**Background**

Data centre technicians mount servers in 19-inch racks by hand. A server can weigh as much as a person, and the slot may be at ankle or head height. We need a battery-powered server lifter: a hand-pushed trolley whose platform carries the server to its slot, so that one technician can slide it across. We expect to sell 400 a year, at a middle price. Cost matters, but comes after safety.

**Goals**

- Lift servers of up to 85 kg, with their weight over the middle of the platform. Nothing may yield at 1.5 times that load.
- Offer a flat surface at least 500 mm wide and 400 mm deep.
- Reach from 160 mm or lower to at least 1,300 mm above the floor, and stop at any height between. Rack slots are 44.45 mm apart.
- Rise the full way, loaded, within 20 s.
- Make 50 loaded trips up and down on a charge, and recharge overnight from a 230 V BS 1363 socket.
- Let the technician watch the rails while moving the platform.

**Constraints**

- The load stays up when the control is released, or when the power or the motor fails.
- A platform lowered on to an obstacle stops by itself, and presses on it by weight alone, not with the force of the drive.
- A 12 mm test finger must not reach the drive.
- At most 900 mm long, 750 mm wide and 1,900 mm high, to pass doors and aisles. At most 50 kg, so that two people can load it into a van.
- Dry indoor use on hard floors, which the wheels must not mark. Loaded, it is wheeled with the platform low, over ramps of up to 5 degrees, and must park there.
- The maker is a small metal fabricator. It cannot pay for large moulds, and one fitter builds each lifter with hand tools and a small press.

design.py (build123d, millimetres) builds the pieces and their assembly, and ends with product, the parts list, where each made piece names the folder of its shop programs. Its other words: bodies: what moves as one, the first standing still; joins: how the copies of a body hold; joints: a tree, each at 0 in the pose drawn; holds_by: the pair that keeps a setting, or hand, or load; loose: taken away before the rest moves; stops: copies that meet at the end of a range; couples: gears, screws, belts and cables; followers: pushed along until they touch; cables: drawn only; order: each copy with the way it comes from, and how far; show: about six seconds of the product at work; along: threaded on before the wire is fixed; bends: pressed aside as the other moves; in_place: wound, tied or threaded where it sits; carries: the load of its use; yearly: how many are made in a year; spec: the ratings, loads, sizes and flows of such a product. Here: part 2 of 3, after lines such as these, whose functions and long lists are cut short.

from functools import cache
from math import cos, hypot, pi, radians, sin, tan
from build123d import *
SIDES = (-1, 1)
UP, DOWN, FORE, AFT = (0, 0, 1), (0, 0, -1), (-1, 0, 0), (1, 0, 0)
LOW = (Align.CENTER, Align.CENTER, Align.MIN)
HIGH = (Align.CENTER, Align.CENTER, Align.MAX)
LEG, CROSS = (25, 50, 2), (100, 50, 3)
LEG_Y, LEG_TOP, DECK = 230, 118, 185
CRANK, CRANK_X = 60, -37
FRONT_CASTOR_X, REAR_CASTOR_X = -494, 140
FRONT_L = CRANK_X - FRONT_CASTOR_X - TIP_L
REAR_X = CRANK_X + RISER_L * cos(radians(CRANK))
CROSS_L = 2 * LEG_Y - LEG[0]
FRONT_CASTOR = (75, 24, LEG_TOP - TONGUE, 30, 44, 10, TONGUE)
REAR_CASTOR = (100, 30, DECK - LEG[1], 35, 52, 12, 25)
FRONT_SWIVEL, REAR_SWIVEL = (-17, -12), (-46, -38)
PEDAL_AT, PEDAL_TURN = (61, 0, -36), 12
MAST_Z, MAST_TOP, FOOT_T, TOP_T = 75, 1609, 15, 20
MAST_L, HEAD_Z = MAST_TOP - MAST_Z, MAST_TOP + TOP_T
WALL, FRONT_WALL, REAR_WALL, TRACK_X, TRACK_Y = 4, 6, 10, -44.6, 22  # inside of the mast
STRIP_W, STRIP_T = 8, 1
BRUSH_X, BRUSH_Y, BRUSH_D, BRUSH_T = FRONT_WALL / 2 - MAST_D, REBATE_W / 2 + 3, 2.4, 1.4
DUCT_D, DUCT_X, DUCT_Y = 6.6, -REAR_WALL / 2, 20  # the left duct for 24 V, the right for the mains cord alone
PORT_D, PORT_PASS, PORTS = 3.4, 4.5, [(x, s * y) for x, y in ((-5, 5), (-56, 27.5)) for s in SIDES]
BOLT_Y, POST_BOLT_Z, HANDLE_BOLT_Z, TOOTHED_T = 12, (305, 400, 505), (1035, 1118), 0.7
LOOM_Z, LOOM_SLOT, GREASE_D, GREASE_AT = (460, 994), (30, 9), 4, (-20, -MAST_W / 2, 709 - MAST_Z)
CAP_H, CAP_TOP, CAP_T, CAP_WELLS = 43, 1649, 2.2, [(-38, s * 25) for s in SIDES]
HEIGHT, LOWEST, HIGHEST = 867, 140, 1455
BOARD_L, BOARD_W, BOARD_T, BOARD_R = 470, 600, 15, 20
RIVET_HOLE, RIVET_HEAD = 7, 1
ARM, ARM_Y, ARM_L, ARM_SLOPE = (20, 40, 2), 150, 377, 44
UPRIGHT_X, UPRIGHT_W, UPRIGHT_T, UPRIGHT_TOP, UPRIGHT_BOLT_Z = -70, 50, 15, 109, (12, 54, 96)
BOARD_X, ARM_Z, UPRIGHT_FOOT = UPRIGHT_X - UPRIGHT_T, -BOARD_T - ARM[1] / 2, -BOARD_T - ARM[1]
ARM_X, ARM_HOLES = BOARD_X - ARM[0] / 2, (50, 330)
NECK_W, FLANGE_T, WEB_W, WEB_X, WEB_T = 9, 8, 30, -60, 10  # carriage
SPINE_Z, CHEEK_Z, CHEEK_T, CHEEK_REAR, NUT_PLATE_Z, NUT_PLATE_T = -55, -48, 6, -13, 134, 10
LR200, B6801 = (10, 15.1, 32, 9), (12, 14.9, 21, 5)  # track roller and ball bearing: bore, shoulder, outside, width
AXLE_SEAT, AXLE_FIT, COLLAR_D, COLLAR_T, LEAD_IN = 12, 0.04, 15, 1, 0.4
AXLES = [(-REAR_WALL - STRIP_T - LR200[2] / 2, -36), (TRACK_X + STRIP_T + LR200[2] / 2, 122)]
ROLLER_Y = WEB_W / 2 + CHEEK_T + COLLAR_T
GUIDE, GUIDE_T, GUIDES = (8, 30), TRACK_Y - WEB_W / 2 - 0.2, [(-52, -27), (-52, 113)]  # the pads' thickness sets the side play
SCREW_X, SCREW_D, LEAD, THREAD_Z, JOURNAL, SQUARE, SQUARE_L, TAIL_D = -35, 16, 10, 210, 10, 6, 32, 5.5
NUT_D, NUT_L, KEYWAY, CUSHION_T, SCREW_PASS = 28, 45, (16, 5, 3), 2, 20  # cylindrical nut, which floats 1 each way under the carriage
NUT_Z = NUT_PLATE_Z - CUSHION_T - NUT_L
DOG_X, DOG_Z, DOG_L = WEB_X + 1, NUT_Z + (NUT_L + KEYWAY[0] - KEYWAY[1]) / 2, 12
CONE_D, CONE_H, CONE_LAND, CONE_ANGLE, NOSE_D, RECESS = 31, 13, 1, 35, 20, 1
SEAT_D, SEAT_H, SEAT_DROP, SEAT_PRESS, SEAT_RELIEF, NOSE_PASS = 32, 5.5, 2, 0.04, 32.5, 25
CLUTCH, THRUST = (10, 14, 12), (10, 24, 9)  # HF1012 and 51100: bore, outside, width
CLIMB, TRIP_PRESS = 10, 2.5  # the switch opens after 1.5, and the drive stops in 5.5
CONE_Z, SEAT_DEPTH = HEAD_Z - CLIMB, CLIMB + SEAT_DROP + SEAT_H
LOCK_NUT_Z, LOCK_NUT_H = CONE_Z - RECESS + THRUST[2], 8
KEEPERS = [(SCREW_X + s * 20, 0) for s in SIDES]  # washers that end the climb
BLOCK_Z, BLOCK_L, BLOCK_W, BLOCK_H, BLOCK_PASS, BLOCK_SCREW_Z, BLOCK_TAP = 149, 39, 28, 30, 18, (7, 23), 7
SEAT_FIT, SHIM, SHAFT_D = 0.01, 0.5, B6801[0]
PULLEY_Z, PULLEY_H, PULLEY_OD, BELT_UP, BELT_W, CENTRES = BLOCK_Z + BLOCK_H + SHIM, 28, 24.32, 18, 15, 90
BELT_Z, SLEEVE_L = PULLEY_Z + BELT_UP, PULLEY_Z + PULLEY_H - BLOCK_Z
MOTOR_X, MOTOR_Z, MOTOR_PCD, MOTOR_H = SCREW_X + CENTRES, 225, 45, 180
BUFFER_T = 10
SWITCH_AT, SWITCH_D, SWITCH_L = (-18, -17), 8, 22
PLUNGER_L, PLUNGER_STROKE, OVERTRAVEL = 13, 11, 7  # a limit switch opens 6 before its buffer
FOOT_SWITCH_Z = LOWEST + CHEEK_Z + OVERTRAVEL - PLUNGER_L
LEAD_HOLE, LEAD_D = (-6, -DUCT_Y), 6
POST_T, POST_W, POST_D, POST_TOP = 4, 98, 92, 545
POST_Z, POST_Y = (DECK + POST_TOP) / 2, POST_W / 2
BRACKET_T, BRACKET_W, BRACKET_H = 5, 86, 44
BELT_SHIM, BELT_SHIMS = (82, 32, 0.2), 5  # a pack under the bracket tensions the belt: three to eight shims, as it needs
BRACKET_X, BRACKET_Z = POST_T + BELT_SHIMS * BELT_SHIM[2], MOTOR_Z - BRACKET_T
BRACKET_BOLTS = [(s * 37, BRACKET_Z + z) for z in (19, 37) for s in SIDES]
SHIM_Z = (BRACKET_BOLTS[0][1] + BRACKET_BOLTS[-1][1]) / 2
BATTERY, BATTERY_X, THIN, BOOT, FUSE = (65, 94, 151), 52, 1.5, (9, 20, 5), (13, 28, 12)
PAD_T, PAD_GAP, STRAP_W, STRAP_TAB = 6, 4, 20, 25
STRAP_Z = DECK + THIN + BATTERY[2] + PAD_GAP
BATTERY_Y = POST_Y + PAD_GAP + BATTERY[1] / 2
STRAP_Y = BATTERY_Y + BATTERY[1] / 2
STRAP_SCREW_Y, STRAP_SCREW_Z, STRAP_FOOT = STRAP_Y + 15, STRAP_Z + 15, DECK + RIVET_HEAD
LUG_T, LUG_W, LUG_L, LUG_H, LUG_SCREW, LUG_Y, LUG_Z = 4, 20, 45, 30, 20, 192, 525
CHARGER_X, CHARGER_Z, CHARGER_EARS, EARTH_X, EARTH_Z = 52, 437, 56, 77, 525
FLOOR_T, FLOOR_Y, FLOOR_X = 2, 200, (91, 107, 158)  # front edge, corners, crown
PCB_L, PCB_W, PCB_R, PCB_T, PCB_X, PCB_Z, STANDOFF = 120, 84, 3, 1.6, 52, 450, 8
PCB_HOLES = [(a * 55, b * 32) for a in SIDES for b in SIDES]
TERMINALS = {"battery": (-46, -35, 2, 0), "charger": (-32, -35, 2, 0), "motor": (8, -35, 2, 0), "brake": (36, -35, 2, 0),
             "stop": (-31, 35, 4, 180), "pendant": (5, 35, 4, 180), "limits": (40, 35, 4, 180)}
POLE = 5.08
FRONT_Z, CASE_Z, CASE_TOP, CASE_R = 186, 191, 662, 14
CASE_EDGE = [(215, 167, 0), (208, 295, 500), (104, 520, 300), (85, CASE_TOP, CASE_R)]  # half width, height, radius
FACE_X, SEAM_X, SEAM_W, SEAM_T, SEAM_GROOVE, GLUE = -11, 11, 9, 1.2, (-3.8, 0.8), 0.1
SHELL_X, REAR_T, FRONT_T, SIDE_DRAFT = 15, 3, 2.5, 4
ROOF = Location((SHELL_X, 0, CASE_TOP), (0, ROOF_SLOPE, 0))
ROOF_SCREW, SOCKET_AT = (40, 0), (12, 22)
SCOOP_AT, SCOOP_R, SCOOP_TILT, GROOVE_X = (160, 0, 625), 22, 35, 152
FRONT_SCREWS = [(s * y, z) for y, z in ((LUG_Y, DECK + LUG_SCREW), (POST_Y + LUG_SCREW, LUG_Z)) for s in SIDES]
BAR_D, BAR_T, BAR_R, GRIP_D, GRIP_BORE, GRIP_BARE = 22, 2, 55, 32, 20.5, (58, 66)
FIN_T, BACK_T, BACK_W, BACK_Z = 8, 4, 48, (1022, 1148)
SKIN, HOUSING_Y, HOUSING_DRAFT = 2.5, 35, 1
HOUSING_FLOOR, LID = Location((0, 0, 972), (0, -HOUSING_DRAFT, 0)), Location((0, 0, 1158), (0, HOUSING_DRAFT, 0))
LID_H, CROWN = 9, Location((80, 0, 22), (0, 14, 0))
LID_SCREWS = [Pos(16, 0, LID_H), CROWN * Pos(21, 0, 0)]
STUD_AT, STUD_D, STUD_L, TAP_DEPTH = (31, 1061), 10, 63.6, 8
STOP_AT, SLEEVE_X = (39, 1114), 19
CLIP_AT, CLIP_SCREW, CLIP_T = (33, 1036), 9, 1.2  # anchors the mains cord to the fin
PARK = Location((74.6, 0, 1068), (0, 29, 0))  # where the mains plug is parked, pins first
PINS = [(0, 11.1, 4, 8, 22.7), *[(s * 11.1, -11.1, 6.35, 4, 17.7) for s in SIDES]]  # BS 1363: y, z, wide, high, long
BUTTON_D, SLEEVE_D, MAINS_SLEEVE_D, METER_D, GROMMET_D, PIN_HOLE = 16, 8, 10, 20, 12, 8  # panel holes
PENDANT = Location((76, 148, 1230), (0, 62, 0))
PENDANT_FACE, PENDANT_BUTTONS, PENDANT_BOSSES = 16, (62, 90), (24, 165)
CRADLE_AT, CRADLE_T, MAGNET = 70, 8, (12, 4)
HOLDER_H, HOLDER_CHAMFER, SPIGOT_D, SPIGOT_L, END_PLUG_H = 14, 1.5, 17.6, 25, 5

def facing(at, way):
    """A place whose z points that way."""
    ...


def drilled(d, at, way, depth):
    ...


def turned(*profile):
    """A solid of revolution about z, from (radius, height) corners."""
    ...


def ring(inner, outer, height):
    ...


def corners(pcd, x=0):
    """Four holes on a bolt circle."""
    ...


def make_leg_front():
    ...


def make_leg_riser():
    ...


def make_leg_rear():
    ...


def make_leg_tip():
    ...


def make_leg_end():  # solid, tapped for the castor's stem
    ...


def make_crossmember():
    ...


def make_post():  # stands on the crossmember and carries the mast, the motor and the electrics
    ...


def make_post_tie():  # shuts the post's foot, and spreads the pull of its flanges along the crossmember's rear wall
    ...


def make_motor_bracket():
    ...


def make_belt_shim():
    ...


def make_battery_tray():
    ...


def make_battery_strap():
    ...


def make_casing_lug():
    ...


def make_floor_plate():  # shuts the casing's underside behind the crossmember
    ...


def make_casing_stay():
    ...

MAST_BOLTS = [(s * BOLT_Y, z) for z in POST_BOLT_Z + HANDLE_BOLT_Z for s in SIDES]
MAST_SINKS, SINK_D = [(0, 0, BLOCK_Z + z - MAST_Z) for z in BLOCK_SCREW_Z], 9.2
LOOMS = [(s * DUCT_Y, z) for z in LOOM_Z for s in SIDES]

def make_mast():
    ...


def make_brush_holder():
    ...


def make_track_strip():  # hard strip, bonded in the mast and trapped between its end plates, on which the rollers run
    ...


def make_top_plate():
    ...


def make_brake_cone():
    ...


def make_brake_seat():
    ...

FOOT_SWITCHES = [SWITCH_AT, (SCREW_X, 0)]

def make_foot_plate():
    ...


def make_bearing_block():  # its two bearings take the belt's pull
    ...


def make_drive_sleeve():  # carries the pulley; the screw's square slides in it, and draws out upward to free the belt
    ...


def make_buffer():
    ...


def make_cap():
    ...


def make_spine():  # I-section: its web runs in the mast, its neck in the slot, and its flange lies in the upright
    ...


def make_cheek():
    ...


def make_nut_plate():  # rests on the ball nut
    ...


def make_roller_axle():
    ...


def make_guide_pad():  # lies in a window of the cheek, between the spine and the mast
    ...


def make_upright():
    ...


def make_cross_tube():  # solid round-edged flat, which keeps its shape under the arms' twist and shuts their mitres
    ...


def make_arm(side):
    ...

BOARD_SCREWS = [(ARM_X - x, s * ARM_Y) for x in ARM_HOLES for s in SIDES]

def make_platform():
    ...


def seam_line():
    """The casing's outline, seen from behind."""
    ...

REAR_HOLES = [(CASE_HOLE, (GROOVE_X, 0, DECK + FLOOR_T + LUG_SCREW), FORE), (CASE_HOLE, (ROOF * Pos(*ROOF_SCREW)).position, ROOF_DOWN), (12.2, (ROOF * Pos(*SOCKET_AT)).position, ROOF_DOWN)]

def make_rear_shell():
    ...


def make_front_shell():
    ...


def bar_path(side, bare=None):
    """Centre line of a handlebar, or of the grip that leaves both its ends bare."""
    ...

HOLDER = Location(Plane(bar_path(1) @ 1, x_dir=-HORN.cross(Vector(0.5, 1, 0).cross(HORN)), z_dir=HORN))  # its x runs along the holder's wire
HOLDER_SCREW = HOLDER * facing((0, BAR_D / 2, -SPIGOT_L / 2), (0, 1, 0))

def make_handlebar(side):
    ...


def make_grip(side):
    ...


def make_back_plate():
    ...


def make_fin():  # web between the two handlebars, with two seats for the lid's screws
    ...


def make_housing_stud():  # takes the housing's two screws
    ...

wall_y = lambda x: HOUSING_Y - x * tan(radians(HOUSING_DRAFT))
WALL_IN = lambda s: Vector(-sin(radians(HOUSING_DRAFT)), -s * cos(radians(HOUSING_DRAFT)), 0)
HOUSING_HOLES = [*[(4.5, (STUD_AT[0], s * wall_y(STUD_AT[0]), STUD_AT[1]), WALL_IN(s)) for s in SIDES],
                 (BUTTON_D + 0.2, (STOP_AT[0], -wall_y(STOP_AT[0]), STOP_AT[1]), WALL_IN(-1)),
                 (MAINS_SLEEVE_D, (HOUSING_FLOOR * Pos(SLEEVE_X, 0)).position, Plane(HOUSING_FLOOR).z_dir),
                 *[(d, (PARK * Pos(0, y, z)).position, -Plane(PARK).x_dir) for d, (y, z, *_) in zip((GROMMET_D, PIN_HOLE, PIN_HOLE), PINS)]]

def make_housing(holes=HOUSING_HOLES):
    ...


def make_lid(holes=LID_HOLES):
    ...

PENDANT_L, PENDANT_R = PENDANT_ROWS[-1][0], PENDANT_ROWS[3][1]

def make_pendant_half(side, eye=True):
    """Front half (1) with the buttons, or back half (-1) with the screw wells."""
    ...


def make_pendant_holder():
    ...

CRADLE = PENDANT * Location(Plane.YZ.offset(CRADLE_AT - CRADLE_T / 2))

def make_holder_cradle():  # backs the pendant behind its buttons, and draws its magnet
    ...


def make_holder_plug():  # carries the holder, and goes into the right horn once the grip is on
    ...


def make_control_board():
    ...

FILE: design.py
# ---- Bought parts

HEADS = {"ISO7380": {4: (7.6, 2.2), 5: (9.5, 2.75), 6: (10.5, 3.3), 8: (14, 4.4)}, "ISO7045": {3: (5.6, 2.4)},
         "ISO10642": {4: (8.96, 0), 5: (11.2, 0)}, "TAPPING": {2.9: (5.5, 2.4), 4.2: (8, 3.5)}}

@cache
def make_screw(kind, d, length):
    head, high = HEADS[kind][d]
    with BuildPart() as screw:
        if high:
            add(turned((0, -length), (d / 2, -length), (d / 2, 0), (head / 2, 0), (head / 2, high), (0, high)))
            fillet(screw.edges().sort_by(Axis.Z)[-1], min(0.8 * high, 0.27 * head))
        else:
            add(turned((0, -length), (d / 2, -length), (d / 2, (d - head) / 2), (head / 2, 0), (0, 0)))
        with BuildSketch(Plane.XY.offset(high)):
            RegularPolygon(0.3 * d, 6, major_radius=False)
        extrude(amount=-0.35 * d, mode=Mode.SUBTRACT)
    return screw.part


def make_nut(flats, d, high):
    with BuildPart() as nut:
        with BuildSketch():
            RegularPolygon(flats / 2, 6, major_radius=False)
            Circle(d / 2, mode=Mode.SUBTRACT)
        extrude(amount=high)
    return nut.part


def make_lock_nut():
    with BuildPart() as nut:
        Box(16, 16, LOCK_NUT_H, align=LOW)
        add(ring(JOURNAL, 20, LOCK_NUT_H), mode=Mode.INTERSECT)
    return nut.part


def make_standoff():
    with BuildPart() as standoff:
        add(make_nut(5.5, 3, STANDOFF), rotation=(0, 0, 30))
        add(turned((0, -6), (1.5, -6), (1.5, -0.75), (1.2, -0.75), (1.2, 0), (1.5, 0), (1.5, 2), (0, 2)))
    return standoff.part


def make_rivet_nut():  # as it goes in, before its neck is folded
    return turned((2.5, -12), (3.45, -12), (3.45, 0), (5, 0), (5, RIVET_HEAD), (2.8, RIVET_HEAD), (2.8, -6.5), (2.5, -6.5))


def make_washer():
    return ring(4.3, 12, 1)


def make_race(size, outer):
    bore, shoulder, outside, width = size
    return ring(shoulder + 0.4, outside, width) if outer else ring(bore, shoulder, width)


def make_castor_head(size):
    *_, head, stem, length = size
    return turned((0, -12), (8, -12), (8, -7), (head / 2, -7), (head / 2, -3), (head / 2 - 3, 0), (stem / 2, 0), (stem / 2, length), (0, length))


def make_castor_wheel(size):
    d, tread, height, trail, *_ = size
    with BuildPart() as wheel:
        with Locations(facing((trail, 0, d / 2 - height), (0, 1, 0))):
            Cylinder(d / 2, tread)
            fillet(wheel.edges().filter_by(GeomType.CIRCLE), tread / 4)
            Cylinder(0.38 * d, tread, mode=Mode.SUBTRACT)
            Cylinder(0.38 * d, tread - 3)
            Cylinder(9, tread + 2)
            Hole(4.1)
    return wheel.part


def castor_fork(size, side, room, thick):
    """Swivel crown, two legs of the given side view, and the axle."""
    d, tread, height, trail, head, *_ = size
    with BuildPart() as fork:
        with BuildSketch(Plane.XZ) as view:
            Polygon(*side, align=None)
            fillet(view.vertices().filter_by(lambda v: v.Y < -16), 7)
        extrude(amount=room / 2 + thick, both=True)
        with BuildSketch(Plane.XY.offset(-height)):
            SlotCenterPoint((head, 0), (0, 0), head - 1)
        extrude(amount=height, mode=Mode.INTERSECT)
        with Locations((0, 0, -7.2)):
            Cylinder(head / 2, head / 4, align=HIGH)
            Hole(8.1, 5)
        with Locations(facing((trail, 0, d / 2 - height), (0, 1, 0))):
            Cylinder(7, room + 2 * thick + 4)
            Cylinder(d / 2 + 2.5, room, mode=Mode.SUBTRACT)
            Cylinder(4, room)
    return fork.part


def make_front_fork():
    return castor_fork(FRONT_CASTOR, [(-22, -12), (-18, -38), (28, -81), (41, -70), (32, -20), (20, -12)], 27, 3)


def make_rear_fork():
    with BuildPart() as fork:
        add(castor_fork(REAR_CASTOR, [(-26, -14), (-22, -62), (27, -100), (49, -92), (33, -48), (71, -46), (69, -27), (43, -17), (24, -14)], 38.4, 4))
        with Locations(Location((54, 0, -20), (0, 20, 0))):  # release tab
            Box(22, 24, 5)
        with Locations(Location(PEDAL_AT)):
            with Locations((8, 0, -6)):
                Box(28, 20.4, 21, mode=Mode.SUBTRACT)
            Cylinder(2, 30, rotation=(90, 0, 0))
    return fork.part


def make_pedal():
    """Its shoe meets the tread when it is trodden down."""
    d, _, height, trail, *_ = REAR_CASTOR
    shoe = Vector(trail, 0, d / 2 - height) + Vector(1, 0, 1).normalized() * (d / 2 + 4) - Vector(PEDAL_AT)
    with BuildPart() as pedal:
        with Locations(Rot(0, -PEDAL_TURN, 0)):
            with Locations((0, 0, 0), shoe):
                Cylinder(4, 20, rotation=(90, 0, 0))
            with Locations(Rot(0, 2 * PEDAL_TURN, 0)):
                with Locations((12, 0, -2)):
                    Box(24, 20, 5)
                with Locations((28, 0, -2)):
                    Cylinder(15, 5)
        Cylinder(2.1, 20, rotation=(90, 0, 0), mode=Mode.SUBTRACT)
    return pedal.part


def make_foot_guard(side):
    d, tread, height, trail, *_ = REAR_CASTOR
    with BuildPart() as guard:
        with BuildSketch(Plane.XZ.offset(-side * (tread / 2 + 1.2))):
            Polygon((-18, -119), (88, -122), (88, -102), (67, -100), (43, -76), (27, -76), (3, -100), (-18, -100), align=None)
            with Locations((trail, d / 2 - height)):
                Circle(4, mode=Mode.SUBTRACT)
        extrude(amount=3, dir=(0, side, 0))
        with BuildSketch(Plane.XZ):
            Polygon((74, -121), (88, -122), (88, -102), (84, -102), align=None)
        extrude(amount=tread / 2 + 2, both=True)
    return guard.part


def make_ball_screw():
    foot, shoulder, top = FOOT_SWITCH_Z + PLUNGER_L - TRIP_PRESS, CONE_Z - CONE_H - 0.3, LOCK_NUT_Z + LOCK_NUT_H
    with BuildPart() as screw:
        add(turned((0, foot), (TAIL_D / 2 - 1, foot), (TAIL_D / 2, foot + 2), (TAIL_D / 2, THREAD_Z), (SCREW_D / 2, THREAD_Z), (SCREW_D / 2, shoulder),
                   (JOURNAL / 2, shoulder), (JOURNAL / 2, top), (0, top)))
        with BuildSketch(Plane.XY.offset(THREAD_Z)):
            Rectangle(SQUARE, SQUARE)
        extrude(amount=-SQUARE_L)
    return screw.part


def make_ball_nut():
    with BuildPart() as nut:
        add(ring(SCREW_D, NUT_D, NUT_L))
        with BuildSketch(Plane.YZ.offset(-NUT_D / 2)):
            with Locations((0, NUT_L / 2)):
                SlotOverall(*KEYWAY[:2], rotation=90)
        extrude(amount=KEYWAY[2], mode=Mode.SUBTRACT)
    return nut.part


def make_nut_cushion():  # lets the nut shift and tilt
    return ring(SCREW_PASS - 2, NUT_D, CUSHION_T)


def make_dog_screw():  # its dog keeps the nut from turning, and from leaving the carriage
    return turned((0, -DOG_L), (2, -DOG_L), (2, 3 - DOG_L), (3, 3 - DOG_L), (3, 0), (0, 0))


def make_roller_clutch():
    return ring(CLUTCH[0] + 0.04, *CLUTCH[1:])


def make_thrust_washer(upper):
    """The housing washer, or the shaft washer with the balls."""
    bore, outside, high = THRUST
    with BuildPart() as washer:
        with Locations((0, 0, 0.7 * high * upper)):
            add(ring(bore if upper else bore + 1, outside, 0.3 * high))
        if upper:
            with Locations((0, 0, 0.3 * high)):
                add(ring(bore + 2, outside - 2, 0.4 * high))
    return washer.part


def make_pulley():  # HTD 5M
    r = SHAFT_D / 2
    with BuildPart() as pulley:
        add(turned((r, 0), (10, 0), (10, 8), (14, 8), (14, 9.5), (PULLEY_OD / 2, 9.5), (PULLEY_OD / 2, 26.5), (14, 26.5), (14, PULLEY_H), (r, PULLEY_H)))
        with BuildSketch(Plane.XY.offset(9.5)):
            with PolarLocations(PULLEY_OD / 2 - 0.6, 16):
                Circle(1.55)
        extrude(amount=17, mode=Mode.SUBTRACT)
        for way in (AFT, (0, 1, 0)):
            drilled(4, (0, 0, 4), way, 10)
    return pulley.part


def make_belt():
    with BuildPart() as belt:
        with BuildSketch():
            SlotCenterToCenter(CENTRES, PULLEY_OD + 3.2)
            SlotCenterToCenter(CENTRES, PULLEY_OD, mode=Mode.SUBTRACT)
        extrude(amount=BELT_W / 2, both=True)
    return belt.part


MOTOR_TABS = [(MOTOR_X + 12, y, MOTOR_Z + MOTOR_H + 8) for y in (-15, -5, 5, 15)]


def make_motor():
    """Planetary gearbox, motor and brake; tabs for motor and brake on top."""
    with BuildPart() as motor:
        add(turned((SHAFT_D / 2 + 0.05, 0), (31, 0), (31, 45), (31.5, 45), (31.5, 150), (28, 150), (28, MOTOR_H), (0, MOTOR_H), (0, 20), (SHAFT_D / 2 + 0.05, 20)))
        for x, y in corners(MOTOR_PCD):
            drilled(5, (x, y, 0), UP, 11)
        with Locations(*[(x - MOTOR_X, y, MOTOR_H) for x, y, z in MOTOR_TABS]):
            Box(0.8, 6.3, 8, align=LOW)
    return motor.part


def make_motor_shaft():
    with BuildPart() as shaft:
        with Locations((0, 0, 20)):
            Cylinder(SHAFT_D / 2, MOTOR_Z + 20 - BELT_Z + PULLEY_H - BELT_UP, align=HIGH)
        with Locations((SHAFT_D / 2, 0, BELT_Z + BELT_UP - 4 - MOTOR_Z)):  # flat for a set screw
            Box(1, SHAFT_D, 8, mode=Mode.SUBTRACT)
    return shaft.part

BATTERY_TABS = [(s * 22, BATTERY[1] / 2, BATTERY[2] - 14) for s in SIDES]


def make_battery():
    with BuildPart() as battery:
        Box(*BATTERY, align=LOW)
        fillet(battery.edges(), 2)
        with Locations(*BATTERY_TABS):  # 6.3 mm push-on tabs
            Box(6.3, 12, 0.8)
    return battery.part


def make_tab_cover(wide, long, high):
    """Insulated push-on receptacle; the larger one holds a fuse."""
    with BuildPart() as cover:
        Box(wide, long, high, align=(Align.CENTER, Align.MIN, Align.CENTER))
        Box(6.3, 13, 0.75, mode=Mode.SUBTRACT)
    return cover.part


def make_charger():
    with BuildPart() as charger:
        Box(60, 100, 35, align=LOW)
        fillet(charger.edges().filter_by(Axis.Z), 4)
        Box(24, 2 * CHARGER_EARS + 12, 3, align=LOW)
        with Locations(*[(0, s * CHARGER_EARS) for s in SIDES]):
            Hole(2.25)
    return charger.part

def make_limit_switch():
    return turned((0, -SWITCH_L), (4, -SWITCH_L), (4, 0), (2.05, 0), (2.05, -PLUNGER_STROKE - 6), (0, -PLUNGER_STROKE - 6))


def make_plunger():
    return turned((0, -5), (2, -5), (2, PLUNGER_L - 1), (1, PLUNGER_L), (0, PLUNGER_L))


def snap_in(d, depth, bezel):
    """Barrel for a hole of d in a skin, with a barb behind it."""
    return turned((0, -depth), (d / 2, -depth), (d / 2, -SKIN - 4), (d / 2 + 0.5, -SKIN - 0.1), (d / 2, -SKIN - 0.1), (d / 2, 0), (bezel / 2, 0), (bezel / 2 - 1, 2), (0, 2))


def make_button(square=False):
    with BuildPart() as button:
        add(snap_in(BUTTON_D, 20, 21))
        if square:
            with BuildSketch():
                RectangleRounded(24, 24, 7)
            extrude(amount=2)
        drilled(14.2, (0, 0, 2), DOWN, 6)
    return button.part


def make_button_cap():
    with BuildPart() as cap:
        with Locations((0, 0, -2)):
            Cylinder(7, 8, align=LOW)
        fillet(cap.edges().sort_by(Axis.Z)[-1], 2.5)
    return cap.part


def make_cord_sleeve(hole, cord):
    r = hole / 2
    return turned((cord / 2, -SKIN - 1.5), (r + 0.8, -SKIN - 1.5), (r + 0.8, -SKIN), (r, -SKIN), (r, 0), (r + 1.5, 0), (cord / 2 + 1, 20), (cord / 2, 20))


def make_loom_bush():
    long, wide = LOOM_SLOT
    with BuildPart() as bush:
        for more, amount in ((3, 1), (0, -3)):
            with BuildSketch():
                SlotOverall(long + more, wide + more)
                SlotOverall(long - 2, wide - 2, mode=Mode.SUBTRACT)
            extrude(amount=amount)
    return bush.part


def make_cord_clip():
    with BuildPart() as clip:
        Box(CLIP_SCREW + 5, 10, 2 * CLIP_T, align=(Align.MIN, Align.CENTER, Align.MIN))
        with Locations(facing((0, 0, 2.5 + CLIP_T), (0, 1, 0))):
            Cylinder(2.5 + CLIP_T, 10)
            Hole(2.5)
        drilled(4.3, (CLIP_SCREW, 0, 0), UP, 2 * CLIP_T)
    return clip.part


def make_brush():
    with BuildPart() as brush:
        with BuildSketch():
            Circle(BRUSH_D / 2)
            Rectangle(BRUSH_T, BRUSH_Y - 0.2, align=(Align.CENTER, Align.MIN))
        extrude(amount=MAST_L)
        with Locations((0, BRUSH_Y, HEIGHT + SPINE_Z - MAST_Z)):  # where the neck stands, the bristles lie aside
            Box(BRUSH_D, NECK_W, UPRIGHT_TOP - SPINE_Z, align=LOW, mode=Mode.SUBTRACT)
    return brush.part


def make_seam_strip():
    """H-section trim, whose grooves take the rims of both shells."""
    ends, (inner, outer) = (FRONT_Z + 1 - CASE_EDGE[0][1]) / seam_line().length, SEAM_GROOVE
    path = Plane.YZ.offset(SEAM_X) * seam_line().trim(ends, 1 - ends)
    with BuildPart() as strip:
        with BuildSketch(Plane(path @ 0, x_dir=AFT, z_dir=path % 0)):
            for wide, low, high in ((SEAM_W, outer, SEAM_T), (SEAM_T, inner, outer - inner), (SEAM_W + 5, inner - SEAM_T, SEAM_T)):
                with Locations((0, low)):
                    Rectangle(wide, high, align=(Align.CENTER, Align.MIN))
        sweep(path=path)
    return strip.part


def make_battery_pad(length):  # squeezed by a third, it takes up the battery's tolerance
    with BuildPart() as pad:
        Box(STRAP_W, length, PAD_T, align=HIGH)
    return pad.part


def make_grommet():  # grips the parked plug's earth pin
    r = GROMMET_D / 2
    return turned((r - 2, -SKIN - 2), (r + 2, -SKIN - 2), (r + 2, -SKIN), (r, -SKIN), (r, 0), (r + 2, 0), (r + 2, 2), (r - 2, 2))


def make_end_plug():
    bore = BAR_D / 2 - BAR_T
    ribs = [p for z in (-11, -7, -3) for p in ((bore - 1.2, z), (bore + 0.045, z + 0.5), (bore + 0.045, z + 1.5), (bore - 1.2, z + 1.5))]
    return turned((0, -11), *ribs, (bore - 1.2, 0), (BAR_D / 2, 0), (BAR_D / 2, 2), (8, 4), (0, END_PLUG_H))


def make_set_screw():
    return turned((0, -5), (2, -5), (2, 0), (0, 0))


def make_magnet():
    return turned((0, 0), (MAGNET[0] / 2, 0), (MAGNET[0] / 2, MAGNET[1]), (0, MAGNET[1]))


def make_shim():
    return ring(SHAFT_D + 0.1, COLLAR_D, SHIM)


def make_toothed_washer():  # bites into bare metal, and so earths the mast and the handle
    return ring(6.4, 11, TOOTHED_T)


def make_earth_tag():
    return ring(4.3, 8, 0.8)


def make_charge_meter():
    return snap_in(METER_D, 13, 25)


def make_connector():
    """Panel socket with its angled plug."""
    with BuildPart() as connector:
        add(turned((0, -10), (6, -10), (6, 0), (7.5, 0), (7.5, 9), (0, 9)))
        with Locations(Location((0, 0, 11), (0, 45, 0))):
            Sphere(7)
            Cylinder(4.5, 13, align=LOW)
    return connector.part


def make_mains_plug():
    with BuildPart() as plug:
        with BuildSketch(Plane.YZ) as face:
            Trapezoid(48, 46, 76)
            fillet(face.vertices(), 8)
        extrude(amount=17, taper=8)
        for y, z, wide, high, long in PINS:
            with Locations((0, y, z)):
                Box(long, wide, high, align=(Align.MAX, Align.CENTER, Align.CENTER))
        with Locations((8, 0, -20)):
            Cone(3, 5, 22, align=HIGH)
    return plug.part


# ---- Places

CARRIAGE = Pos(0, 0, HEIGHT)
SIDEWAYS = Rot(90, 0, 0)
FRONT_CASTORS = [Location((FRONT_CASTOR_X, s * LEG_Y, FRONT_CASTOR[2]), (0, 0, a)) for s, a in zip(SIDES, FRONT_SWIVEL)]
REAR_CASTORS = [Location((REAR_CASTOR_X, s * LEG_Y, REAR_CASTOR[2]), (0, 0, a)) for s, a in zip(SIDES, REAR_SWIVEL)]
ROLLERS = [facing((x, s * ROLLER_Y, HEIGHT + z), (0, s, 0)) for s in SIDES for x, z in AXLES]
BATTERIES = [Location((BATTERY_X, s * BATTERY_Y, DECK + THIN), (0, 0, 90 - 90 * s)) for s in SIDES]
PADS = [*[Plane((BATTERY_X, s * BATTERY_Y, STRAP_Z), AFT, UP) for s in SIDES], *[Plane((BATTERY_X, s * POST_Y, DECK + 112), AFT, (0, -s, 0)) for s in SIDES],
        *[Plane((BATTERY_X + a * (BATTERY[0] / 2 + PAD_GAP), s * BATTERY_Y, DECK + 28), UP, (a, 0, 0)) for a in SIDES for s in SIDES]]
LUGS = [*[Pos(FACE_X + FRONT_T, s * LUG_Y, DECK) * SIDEWAYS for s in SIDES],
        *[Location((FACE_X + FRONT_T, s * POST_Y, LUG_Z), (90 - 90 * s, 0, 0)) for s in SIDES],
        Location((GROOVE_X - REAR_T, 0, DECK + FLOOR_T), (0, 0, 180)) * SIDEWAYS]
PCB = Location(Plane((PCB_X, -POST_Y - STANDOFF, PCB_Z), x_dir=UP, z_dir=(0, -1, 0)))
EARTH = Location((EARTH_X, POST_Y, EARTH_Z), (-90, 0, 0))
CHARGER = Location((CHARGER_X, POST_Y, CHARGER_Z), (-90, 0, 0))
SWITCHES = [facing((*SWITCH_AT, FOOT_SWITCH_Z), UP), facing((*SWITCH_AT, HIGHEST + NUT_PLATE_Z + NUT_PLATE_T - OVERTRAVEL + PLUNGER_L), DOWN)]
TRIP = Pos(SCREW_X, 0, FOOT_SWITCH_Z)
BUTTONS = [PENDANT * Pos(x, 0, PENDANT_FACE) for x in PENDANT_BUTTONS]
STOP = Location(Plane(HOUSING_HOLES[2][1], x_dir=UP, z_dir=-WALL_IN(-1)))
SLEEVES = [facing(HOUSING_HOLES[3][1], -HOUSING_HOLES[3][2]), PENDANT * facing((PENDANT_L + 0.2, 0, 0), AFT)]
SOCKET = ROOF * Pos(*SOCKET_AT)
CONE, THRUST_SEAT = Pos(SCREW_X, 0, CONE_Z), Pos(SCREW_X, 0, CONE_Z - RECESS)
BEARINGS = [Pos(SCREW_X, 0, z) for z in (BLOCK_Z, BLOCK_Z + BLOCK_H - B6801[3])]
PULLEYS = [Pos(SCREW_X, 0, PULLEY_Z), Location((MOTOR_X, 0, BELT_Z + BELT_UP), (180, 0, 0))]
SET_SCREWS = [p * facing((x, y, 4), (x, y, 0)) for p, flat in zip(PULLEYS, (0, 0.5)) for x, y in ((SHAFT_D / 2 + 5 - flat, 0), (0, SHAFT_D / 2 + 5))]
GUIDE_PADS = [Location((x, s * WEB_W / 2, HEIGHT + z), (-90 * s, 0, 0)) for s in SIDES for x, z in GUIDES]
MAST_WASHERS = [facing((POST_T if z < POST_TOP else BACK_T, y, z), AFT) for y, z in MAST_BOLTS]
TABS = [[battery * Pos(at) for at in BATTERY_TABS] for battery in BATTERIES]  # minus, plus
CLIP = Location(Plane((CLIP_AT[0], FIN_T / 2, CLIP_AT[1]), x_dir=FORE, z_dir=(0, 1, 0)))
WASHERS = [*[facing((FACE_X - 0.1, y, z), FORE) for y, z in FRONT_SCREWS], *[facing(at, -Vector(way)) for d, at, way in REAR_HOLES[:2]],
           *[Pos(x, y, HEAD_Z) for x, y in KEEPERS]]
RIVET_NUTS = [*[Pos(BATTERY_X, s * STRAP_SCREW_Y, DECK) for s in SIDES], *[CARRIAGE * Pos(x, y, -BOARD_T) for x, y in BOARD_SCREWS]]
GROMMET, PLUG = PARK * facing((0, *PINS[0][:2]), AFT), PARK * Pos(2, 0, 0)

if __name__ == "__main__":
    m4, m5, m6 = make_screw("ISO7380", 4, 8), make_screw("ISO7380", 5, 10), make_screw("ISO7380", 6, 16)
    assembly = Compound(children=[
        Location((CROSS[0] / 2, -CROSS_L / 2, DECK - CROSS[1] / 2), (0, 0, 90)) * make_crossmember(),  # Crossmember-1
        *[Pos(REAR_X, s * LEG_Y, DECK - LEG[1] / 2) * make_leg_rear() for s in SIDES],  # Leg rear
        *[Location((CRANK_X, s * LEG_Y, LEG_TOP - LEG[1] / 2), (0, -CRANK, 0)) * make_leg_riser() for s in SIDES],  # Leg riser
        *[Pos(CRANK_X - FRONT_L, s * LEG_Y, LEG_TOP - LEG[1] / 2) * make_leg_front() for s in SIDES],  # Leg front
        *[Pos(p.position) * make_leg_tip() for p in FRONT_CASTORS],  # Leg tip
        *[Pos(p.position) * make_leg_end() for p in REAR_CASTORS],  # Leg end
        Pos(0, 0, POST_Z) * make_post(),  # Post-1
        Location(Plane.YZ.offset(POST_D)) * Pos(0, DECK, 0) * make_post_tie(),  # Post tie-1
        *[Location((BATTERY_X, s * BATTERY_Y, DECK), (90, 0, 90)) * make_battery_tray() for s in SIDES],  # Battery tray
        Pos(0, 0, DECK) * make_floor_plate(),  # Floor plate-1
        *[p * make_casing_lug() for p in LUGS],  # Casing lug
        SIDEWAYS * make_casing_stay(),  # Casing stay-1
        *[p * make_castor_head(FRONT_CASTOR) for p in FRONT_CASTORS],  # Front castor head
        *[p * make_front_fork() for p in FRONT_CASTORS],  # Front castor fork
        *[p * make_castor_wheel(FRONT_CASTOR) for p in FRONT_CASTORS],  # Front castor wheel
        *[p * make_castor_head(REAR_CASTOR) for p in REAR_CASTORS],  # Rear castor head
        *[p * make_rear_fork() for p in REAR_CASTORS],  # Rear castor fork
        *[p * make_castor_wheel(REAR_CASTOR) for p in REAR_CASTORS],  # Rear castor wheel
        *[p * Pos(PEDAL_AT) * make_pedal() for p in REAR_CASTORS],  # Brake pedal
        REAR_CASTORS[0] * make_foot_guard(-1),  # Left foot guard-1
        REAR_CASTORS[1] * make_foot_guard(1),  # Right foot guard-1
        Pos(0, 0, MAST_Z) * make_mast(),  # Mast-1
        *[Pos(x, s * (ROLLER_Y + LR200[3] / 2), MAST_Z) * make_track_strip() for x in (-REAR_WALL - STRIP_T / 2, TRACK_X + STRIP_T / 2) for s in SIDES],  # Track strip
        *[p * make_brush_holder() for p in (Location((0, 0, MAST_TOP), (180, 0, 0)), Pos(0, 0, MAST_Z))],  # Brush holder
        *[Location((BRUSH_X, s * BRUSH_Y, MAST_Z), (0, 0, 90 + 90 * s)) * make_brush() for s in SIDES],  # Brush
        *[Location(Plane((0, y, z), UP, AFT)) * make_loom_bush() for y, z in LOOMS],  # Loom bush
        *[p * make_toothed_washer() for p in MAST_WASHERS],  # Toothed washer
        *[p * Pos(0, 0, TOOTHED_T) * m6 for p in MAST_WASHERS[:6]],  # Mast bolt
        Pos(0, 0, MAST_TOP) * make_top_plate(),  # Top plate-1
        Pos(0, 0, MAST_Z - FOOT_T) * make_foot_plate(),  # Foot plate-1
        *[facing((x, y, z), way) * make_screw("TAPPING", 4.2, 38) for z, way in ((HEAD_Z, UP), (MAST_Z - FOOT_T, DOWN)) for x, y in PORTS],  # Port screw
        *[Pos(WEB_X + WEB_T / 2, 0, z) * make_buffer() for z in (MAST_Z, MAST_TOP - BUFFER_T)],  # Buffer
        *[p * make_limit_switch() for p in SWITCHES],  # Limit switch
        *[p * make_plunger() for p in SWITCHES],  # Limit plunger
        TRIP * make_limit_switch(),  # Trip switch-1
        TRIP * Pos(0, 0, -TRIP_PRESS) * make_plunger(),  # Trip plunger-1
        Pos(0, 0, CAP_TOP - CAP_H) * make_cap(),  # Cap-1
        *[Pos(x, y, HEAD_Z + CAP_T) * m4 for x, y in CAP_WELLS],  # Cap screw
        Pos(SCREW_X, 0, 0) * make_ball_screw(),  # Ball screw-1
        CARRIAGE * Pos(SCREW_X, 0, NUT_Z) * make_ball_nut(),  # Ball nut-1
        CARRIAGE * Pos(SCREW_X, 0, NUT_Z + NUT_L) * make_nut_cushion(),  # Nut cushion-1
        CARRIAGE * facing((DOG_X, 0, DOG_Z), FORE) * make_dog_screw(),  # Dog screw-1
        CONE * Pos(0, 0, -SEAT_DROP) * make_brake_seat(),  # Brake seat-1
        CONE * make_brake_cone(),  # Brake cone-1
        CONE * Pos(0, 0, -CONE_H) * make_roller_clutch(),  # Roller clutch-1
        THRUST_SEAT * make_thrust_washer(False),  # Thrust bearing housing washer-1
        THRUST_SEAT * make_thrust_washer(True),  # Thrust bearing shaft washer-1
        Pos(SCREW_X, 0, LOCK_NUT_Z) * make_lock_nut(),  # Lock nut-1
        *[p * make_washer() for p in WASHERS],  # Washer
        *[p * Pos(0, 0, 1) * m4 for p in WASHERS[6:]],  # Keeper screw

        Pos(-REAR_WALL, 0, BLOCK_Z) * make_bearing_block(),  # Bearing block-1
        *[facing((-0.1, y, z + MAST_Z), AFT) * make_screw("ISO10642", 4, 16) for x, y, z in MAST_SINKS],  # Block screw
        *[p * make_race(B6801, False) for p in BEARINGS],  # Sleeve bearing inner ring
        *[p * make_race(B6801, True) for p in BEARINGS],  # Sleeve bearing outer ring
        BEARINGS[0] * make_drive_sleeve(),  # Drive sleeve-1

        Pos(SCREW_X, 0, PULLEY_Z - SHIM) * make_shim(),  # Shim-1
        *[p * make_pulley() for p in PULLEYS],  # Pulley
        *[p * make_set_screw() for p in SET_SCREWS],  # Set screw
        Pos(SCREW_X + CENTRES / 2, 0, BELT_Z) * make_belt(),  # Belt-1
        *[Location(Plane.YZ.offset(POST_T)) * Pos(0, SHIM_Z, i * BELT_SHIM[2]) * make_belt_shim() for i in range(BELT_SHIMS)],  # Belt shim
        Pos(BRACKET_X, 0, BRACKET_Z) * SIDEWAYS * make_motor_bracket(),  # Motor bracket-1
        *[facing((BRACKET_X + BRACKET_T, y, z), AFT) * m5 for y, z in BRACKET_BOLTS],  # Bracket bolt
        Pos(MOTOR_X, 0, MOTOR_Z) * make_motor(),  # Motor-1
        Pos(MOTOR_X, 0, MOTOR_Z) * make_motor_shaft(),  # Motor shaft-1
        *[facing((x, y, BRACKET_Z), DOWN) * make_screw("ISO7380", 5, 12) for x, y in corners(MOTOR_PCD, MOTOR_X)],  # Motor screw
        CARRIAGE * make_spine(),  # Spine-1
        *[CARRIAGE * Pos(0, y, 0) * SIDEWAYS * make_cheek() for y in (-WEB_W / 2, WEB_W / 2 + CHEEK_T)],  # Cheek
        CARRIAGE * Pos(0, 0, NUT_PLATE_Z) * make_nut_plate(),  # Nut plate-1
        *[p * make_roller_axle() for p in ROLLERS],  # Roller axle
        *[p * make_race(LR200, False) for p in ROLLERS],  # Roller inner ring
        *[p * make_race(LR200, True) for p in ROLLERS],  # Roller
        *[p * make_guide_pad() for p in GUIDE_PADS],  # Guide pad
        CARRIAGE * Location(Plane.YZ.offset(BOARD_X)) * make_upright(),  # Upright-1
        *[CARRIAGE * facing((BOARD_X, 0, z), FORE) * make_screw("ISO7380", 8, 16) for z in UPRIGHT_BOLT_Z],  # Upright bolt
        CARRIAGE * Location((ARM_X, -ARM_Y, ARM_Z), (0, 0, 90)) * make_cross_tube(),  # Cross tube-1
        CARRIAGE * Location((ARM_X, -ARM_Y, ARM_Z), (0, 0, 180)) * make_arm(-1),  # Left arm-1
        CARRIAGE * Location((ARM_X, ARM_Y, ARM_Z), (0, 0, 180)) * make_arm(1),  # Right arm-1
        CARRIAGE * make_platform(),  # Platform-1
        *[CARRIAGE * Pos(x, y, -0.1) * make_screw("ISO10642", 5, 30) for x, y in BOARD_SCREWS],  # Platform screw
        *[p * make_rivet_nut() for p in RIVET_NUTS],  # Rivet nut
        *[p * make_battery() for p in BATTERIES],  # Battery
        *[minus * make_tab_cover(*BOOT) for minus, plus in TABS],  # Tab boot
        *[plus * make_tab_cover(*FUSE) for minus, plus in TABS],  # Battery fuse
        *[Location((BATTERY_X, 0, 0), (0, 0, 90 * s)) * SIDEWAYS * make_battery_strap() for s in SIDES],  # Battery strap
        *[Location(p) * make_battery_pad(80) for p in PADS[:2]],  # Strap pad
        *[Location(p) * make_battery_pad(40) for p in PADS[2:]],  # Battery pad
        *[Pos(BATTERY_X, s * STRAP_SCREW_Y, STRAP_FOOT + THIN) * make_screw("ISO7380", 5, 16) for s in SIDES],  # Strap bolt
        *[facing((BATTERY_X, s * (POST_Y + THIN), STRAP_SCREW_Z), (0, s, 0)) * m4 for s in SIDES],  # Strap screw
        CHARGER * make_charger(),  # Charger-1
        *[CHARGER * Pos(0, s * CHARGER_EARS, 3) * m4 for s in SIDES],  # Charger screw
        EARTH * make_earth_tag(),  # Earth tag-1
        EARTH * Pos(0, 0, 0.8) * m4,  # Earth screw-1
        PCB * make_control_board(),  # Control board-1
        *[PCB * Pos(u, v, -STANDOFF) * make_standoff() for u, v in PCB_HOLES],  # Standoff
        *[PCB * Pos(u, v, PCB_T) * make_screw("ISO7045", 3, 6) for u, v in PCB_HOLES],  # Board screw
        Pos() * make_front_shell(),  # Front shell-1
        Pos() * make_seam_strip(),  # Seam strip-1
        Pos() * make_rear_shell(),  # Rear shell-1
        *[p * Pos(0, 0, 1) * m4 for p in WASHERS[:6]],  # Casing screw
        SOCKET * make_connector(),  # Pendant connector-1
        SOCKET * Pos(0, 0, -REAR_T - 2.5) * make_nut(15, 12, 2.5),  # Connector nut-1
        Location(Plane.YZ) * make_back_plate(),  # Back plate-1
        *[p * Pos(0, 0, TOOTHED_T) * m6 for p in MAST_WASHERS[6:]],  # Handle bolt
        Pos(0, FIN_T / 2, 0) * SIDEWAYS * make_fin(),  # Fin-1
        CLIP * make_cord_clip(),  # Cord clip-1
        CLIP * Pos(CLIP_SCREW, 0, 2 * CLIP_T) * m4,  # Clip screw-1
        Pos(STUD_AT[0], 0, STUD_AT[1]) * SIDEWAYS * make_housing_stud(),  # Housing stud-1
        Pos() * make_handlebar(-1),  # Left handlebar-1
        Pos() * make_handlebar(1),  # Right handlebar-1
        Pos() * make_grip(-1),  # Left grip-1
        Pos() * make_grip(1),  # Right grip-1
        facing(bar_path(-1) @ 1, bar_path(-1) % 1) * make_end_plug(),  # End plug-1
        Pos() * make_housing(),  # Housing-1
        *[facing((STUD_AT[0], s * wall_y(STUD_AT[0] - 2), STUD_AT[1]), (0, s, 0)) * m4 for s in SIDES],  # Housing screw
        LID * make_lid(),  # Lid-1
        *[LID * p * m4 for p in LID_SCREWS],  # Lid screw
        LID * CROWN * make_charge_meter(),  # Charge meter-1
        STOP * make_button(True),  # Stop switch-1
        STOP * make_button_cap(),  # Stop button-1
        GROMMET * make_grommet(),  # Plug grommet-1
        PLUG * make_mains_plug(),  # Mains plug-1
        HOLDER * make_holder_plug(),  # Holder plug-1
        HOLDER_SCREW * m5,  # Holder screw-1
        Pos() * make_pendant_holder(),  # Pendant holder-1
        CRADLE * make_holder_cradle(),  # Holder cradle-1
        PENDANT * make_pendant_half(1),  # Pendant front-1
        PENDANT * make_pendant_half(-1),  # Pendant back-1
        PENDANT * Pos(CRADLE_AT, 0, SKIN - PENDANT_R) * make_magnet(),  # Magnet-1
        *[PENDANT * facing((x, 0, -2), DOWN) * make_screw("TAPPING", 2.9, 9.5) for x in PENDANT_BOSSES],  # Pendant screw
        *[p * make_button() for p in BUTTONS],  # Pendant switch
        *[p * make_button_cap() for p in BUTTONS],  # Pendant button
        SLEEVES[0] * make_cord_sleeve(MAINS_SLEEVE_D, 5.5),  # Mains sleeve-1
        SLEEVES[1] * make_cord_sleeve(SLEEVE_D, 4),  # Cord sleeve-1
    ])


def made(material, finish, *names, **more):
    return {name: {"folder": name.lower().replace(" ", "_"), "material": material, "finish": finish, **more} for name in names}


def unit(bought, material, finish, grams, *threads, **more):
    """A bought piece; each thread is (male, d, pitch, from, to)."""
    return {"bought": bought, "material": material, "finish": finish, "grams": grams, **more,
            "threads": [dict(zip(("male", "d", "pitch", "from", "to"), thread)) for thread in threads]}


def put(way, travel, *copies):
    return {"put": list(copies), "from": list(way), "travel": travel}


def numbered(name, first, last):
    return [f"{name}-{i}" for i in range(first, last + 1)]


def pair(name):
    return numbered(name, 1, 2)


def four(name):
    return numbered(name, 1, 4)


def both(*names):
    """Steps that bring copy 1 from the left and copy 2 from the right."""
    return [put((0, s, 0), 40, f"{name}-{i}") for name in names for i, s in enumerate(SIDES, 1)]


def at(place, *point):
    return list((place * Pos(*point or (0, 0, 0))).position)


def axis(place):
    return list(Plane(place).z_dir)


def cable(d, colour, *points, held=()):
    """held names the bodies of its first points; the others lie on the frame."""
    p, bodies = [Vector(q) for q in points], [*held, *["frame"] * len(points)]
    return {"d": d, "finish": f"{colour} plastic", "through": [[bodies[i], list(q), list((p[min(i + 1, len(p) - 1)] - p[max(i - 1, 0)]).normalized())] for i, q in enumerate(p)]}


def coiled(*points, pitch=7, radius=6):
    """Points on a coiled cord that hangs through the given ones."""
    line = Spline(*points)
    count = 4 * round(line.length / pitch)
    frames = [Plane(line @ (i / count), x_dir=(line % (i / count)).cross(Vector(0, 1, 0)), z_dir=line % (i / count)) for i in range(count + 1)]
    return [f.from_local_coords((radius * cos(i * pi / 2), radius * sin(i * pi / 2), 0)) for i, f in enumerate(frames)]


def pole(block, number):
    """A wire's last two points: over the board's edge and into a screw terminal."""
    u, v, _, turn = TERMINALS[block]
    place = PCB * Location((u, v, PCB_T), (0, 0, turn))
    return [at(place, (number - 1) * POLE, -14, 8), at(place, (number - 1) * POLE, 0, 1)]


tab = lambda battery, number: [at(TABS[battery][number], 0, y, 0) for y in (5, (BOOT, FUSE)[number][1], (BOOT, FUSE)[number][1] + 6)]
mouth = lambda y, z, way: [(DUCT_X, y, z + 40 * way), (DUCT_X, y, z + 14 * way), (-2, y, z + 2 * way), (5, y, z - 11 * way)]  # out of a duct
duct = lambda y: [*mouth(y, LOOM_Z[1], -1)[::-1], *mouth(y, LOOM_Z[0], 1), (26, y, LOOM_Z[0] - 26), (44, y, LOOM_Z[0])]
to_board = [(36, -30, POST_TOP - 30), (22, -40, POST_TOP + 8), (8, -66, POST_TOP)]
from_handle = [(14, -DUCT_Y, LOOM_Z[1] + 34), *duct(-DUCT_Y), *to_board]
under = lambda spot: [(*spot, FOOT_SWITCH_Z - SWITCH_L), (*spot, MAST_Z - 12)]
round_post = lambda z: [(POST_D + 12, 0, z), (POST_D + 12, -POST_Y - 12, z)]
CABLES = [
    cable(3.5, "red", *tab(1, 1), (POST_D + 14, STRAP_Y - 10, 352), *round_post(372), *pole("battery", 1)),
    cable(3.5, "black", *tab(0, 0), (POST_D + 10, -STRAP_Y + 10, 360), *pole("battery", 2)),
    cable(3.5, "blue", *tab(0, 1), (24, -STRAP_Y - 16, 352), (60, -90, 366), (POST_D + 8, -POST_Y - 6, 350), (POST_D + 8, POST_Y + 6, 350), (60, 90, 366), (24, STRAP_Y + 14, 352), *tab(1, 0)[::-1]),
    *[cable(d, colour, start, Vector(start) + Vector(6, 0, 14), *round_post(z), *pole(block, n)) for start, d, colour, z, block, n in zip(
        MOTOR_TABS, (3.5, 3.5, 2, 2), ("red", "black", "white", "white"), (462, 468, 490, 496), ("motor", "motor", "brake", "brake"), (1, 2, 1, 2))],
    *[cable(2, colour, at(CHARGER, 8 * n, 50, 18), at(CHARGER, 14 * n, 60, 18), (POST_D + 8, POST_Y + 10, 374 + 4 * n), *round_post(380 + 4 * n), *pole("charger", n)) for n, colour in ((1, "red"), (2, "black"))],
    *[cable(1.5, "yellow", at(STOP, 4 * s, 0, -20), (STOP_AT[0] - 12, -12, STOP_AT[1] - 20), *from_handle, *pole("stop", n)) for s, n in zip(SIDES, (1, 2))],
    *[cable(1.5, "grey", at(LID * CROWN, 0, 4 * s, -13), (36, -28, 1160), (20, -24, 1120), *from_handle, *pole("stop", n)) for s, n in zip(SIDES, (3, 4))],
    *[cable(1.5, "brown", at(SWITCHES[1], 0, 0, -SWITCH_L), (*SWITCH_AT, CAP_TOP - 11), (*LEAD_HOLE, CAP_TOP - 11), (DUCT_X, -DUCT_Y, MAST_TOP - 10), *duct(-DUCT_Y)[4:], *to_board, *pole("limits", n)) for n in (1, 2)],
    # The lower limit switch and the trip switch lie in series in the line that lowers
    cable(1.5, "brown", *under(FOOT_SWITCHES[0]), *under(FOOT_SWITCHES[1])[::-1]),
    *[cable(1.5, "brown", *under(spot), *[(*SWITCH_AT, MAST_Z - 13)] * (n == 4), (*LEAD_HOLE, MAST_Z - 11), (DUCT_X, -DUCT_Y, MAST_Z + 10), *mouth(-DUCT_Y, LOOM_Z[0], -1), *to_board, *pole("limits", n))
      for spot, n in zip(FOOT_SWITCHES, (3, 4))],
    *[cable(1.5, "white", at(SOCKET, 0, 0, -10), at(SOCKET, 0, 0, -40), (24, -50, POST_TOP + 30), to_board[-1], *pole("pendant", n)) for n in (1, 2, 3, 4)],
    *[cable(1.5, "white", at(button, 0, y, -18), at(PENDANT, PENDANT_BOSSES[1], 7 if y > 0 else -7, 0), at(SLEEVES[1], 0, 0, -4), held=["pendant"] * 3) for button in BUTTONS for y in (-4, 0, 4)],
    # The mains cord's earth core goes on from the charger to a stud of its own
    cable(2.5, "green and yellow", at(CHARGER, 16, -50, 18), at(CHARGER, 22, -70, 12), at(EARTH, 0, 4, 0.4)),
    cable(4, "black", at(SLEEVES[1], 0, 0, -4), at(SLEEVES[1], 0, 0, 20), (168, 140, 985), *coiled((149, 130, 932), (103, 85, 803), (40, 28, 694), pitch=8), at(SOCKET, 9, 0, 20), held=["pendant"] * 2),
    cable(5.5, "black", at(PLUG, 8, 0, -42), (52, 0, 992), *coiled((56, 0, 964), (81, 0, 852), (92, 0, 765), (58, 0, 725), (20, 0, 755), (12, 0, 815), (15, 0, 885)), at(SLEEVES[0], 0, 0, 20), at(SLEEVES[0], 0, 0, -4),
          (26, 5, 1005), *[at(CLIP, 0, y, 2.5 + CLIP_T) for y in (-6, 6)], (44, 12, 1062), (30, 18, 1084), (13, 22, 1062), (12, 22, 1028),
          *duct(DUCT_Y), (40, 30, POST_TOP - 20), (36, POST_Y, POST_TOP + 14), (36, POST_Y + 18, 530), at(CHARGER, -16, -50, 18), held=["mains plug"]),
]

GREY, SILVER, CASE = "#78879a paint", "#c9ccd1 paint", "#5a6676 plastic"
FRONT_UNIT, REAR_UNIT = "swivel castor 75 x 24, non-marking rubber tread, stem M10 x 14, 60 kg", "swivel castor 100 x 30, non-marking rubber tread, total brake and foot guard, stem M12 x 25, 100 kg"
SCREW_UNIT = "ball screw and cylindrical keyed nut 16 x 10 with ball-loss catch, thread 1396 long, journal hardened and ground, 9.6 kN"
MOTOR_UNIT = "planetary gear motor 24 V 200 W, 620 rpm, 3 N m, with spring-applied brake 4 N m"
ROLLER_UNIT, THRUST_UNIT = "track roller LR200-2RS, 10 x 32 x 9, crowned, 2.3 kN static", "single-direction thrust bearing 51100, 10 x 24 x 9, greased"

LIMIT_UNIT, TRIP_UNIT = [f"long-stroke plunger limit switch M8, stroke 11, {contact}, 30 V 2 A" for contact in ("NC", "NO")]
STOP_UNIT, BUTTON_UNIT = "latching stop button 16 mm, snap-in, NC, 30 V 3 A", "sealed two-stage push button 16 mm, snap-in, 2 NO + 1 NC, 30 V 2 A"
FRONT_PARTS, REAR_PARTS = [[[f"{end} castor {part}-{i}" for part in ("head", "fork", "wheel")] for i in (1, 2)] for end in ("Front", "Rear")]
GUARDS, HANDS = ["Left foot guard-1", "Right foot guard-1"], ("Left", "Right")
UPRIGHT_BOLTS, ARM_NUTS = numbered("Upright bolt", 1, 3), numbered("Rivet nut", 3, 6)
STROKE = [LOWEST - HEIGHT, HIGHEST - HEIGHT]
turns = lambda mm: 360 * mm / LEAD

product = {
    "name": "Battery-powered server lifter",
    "yearly": 400,
    "pieces": {
        **made("mild steel S235", GREY, "Crossmember", "Leg rear", "Leg riser", "Leg front", "Leg tip", "Leg end", "Post", "Post tie", "Battery tray", "Floor plate", "Casing lug", "Casing stay"),
        **made("mild steel S235", SILVER, "Cross tube", "Left arm", "Right arm", "Back plate", "Fin", "Housing stud", "Left handlebar", "Right handlebar", "Holder plug", "Holder cradle"),
        **made("structural steel S355", SILVER, "Upright", "Pendant holder"),

        **made("mild steel S235", "zinc steel", "Motor bracket", "Battery strap"),
        **made("steel DC01", "zinc steel", "Belt shim"),
        **made("structural steel S355", "zinc steel", "Spine", "Cheek", "Nut plate"),
        **made("aluminium 6063-T6", "aluminium", "Mast", "Brush holder"),
        **made("aluminium 6061-T6", "aluminium", "Top plate", "Foot plate", "Bearing block"),
        **made("steel C45", "bright steel", "Brake cone", "Drive sleeve", "Roller axle"),
        **made("phosphor bronze", "bronze", "Brake seat"),
        **made("stainless spring steel 301", "stainless steel", "Track strip"),
        **made("ABS V0", CASE, "Cap", "Front shell", "Rear shell", "Housing", "Lid"),
        **made("PC-ABS V0", "#c9ccd1 plastic", "Pendant front", "Pendant back"),
        **made("HDPE", "white plastic", "Platform"),
        **made("acetal (POM)", "white plastic", "Guide pad"),
        **made("rubber NR", "black rubber", "Buffer"),
        **made("foam", "black rubber", "Left grip", "Right grip"),
        **made("FR4", "green", "Control board"),
        # Screws of the drive and the carriage, castor stems and plunger switches go in with threadlocker;
        # screws that clamp plastics have a nylon patch, and are only nipped up
        **{name: {"bought": size, "finish": "zinc steel" if size.startswith("ISO7") else "bright steel"} for size, names in {
            "ISO7380 M6x16": ("Mast bolt", "Handle bolt"), "ISO7380 M8x16": ("Upright bolt",),
            "ISO7380 M5x10": ("Bracket bolt", "Holder screw"), "ISO7380 M5x12": ("Motor screw",), "ISO7380 M5x16": ("Strap bolt",),
            "ISO7380 M4x8": ("Cap screw", "Keeper screw", "Strap screw", "Charger screw", "Earth screw", "Casing screw", "Housing screw", "Lid screw", "Clip screw"),
            "ISO10642 M4x16": ("Block screw",), "ISO10642 M5x30": ("Platform screw",), "ISO7045 M3x6": ("Board screw",), "ISO4026 M4x5": ("Set screw",),
            "TAPPING 4.2x38": ("Port screw",), "TAPPING 2.9x9.5": ("Pendant screw",), "MAGNET 12x4": ("Magnet",),
            "BEARING 6801": ("Sleeve bearing inner ring", "Sleeve bearing outer ring")}.items() for name in names},
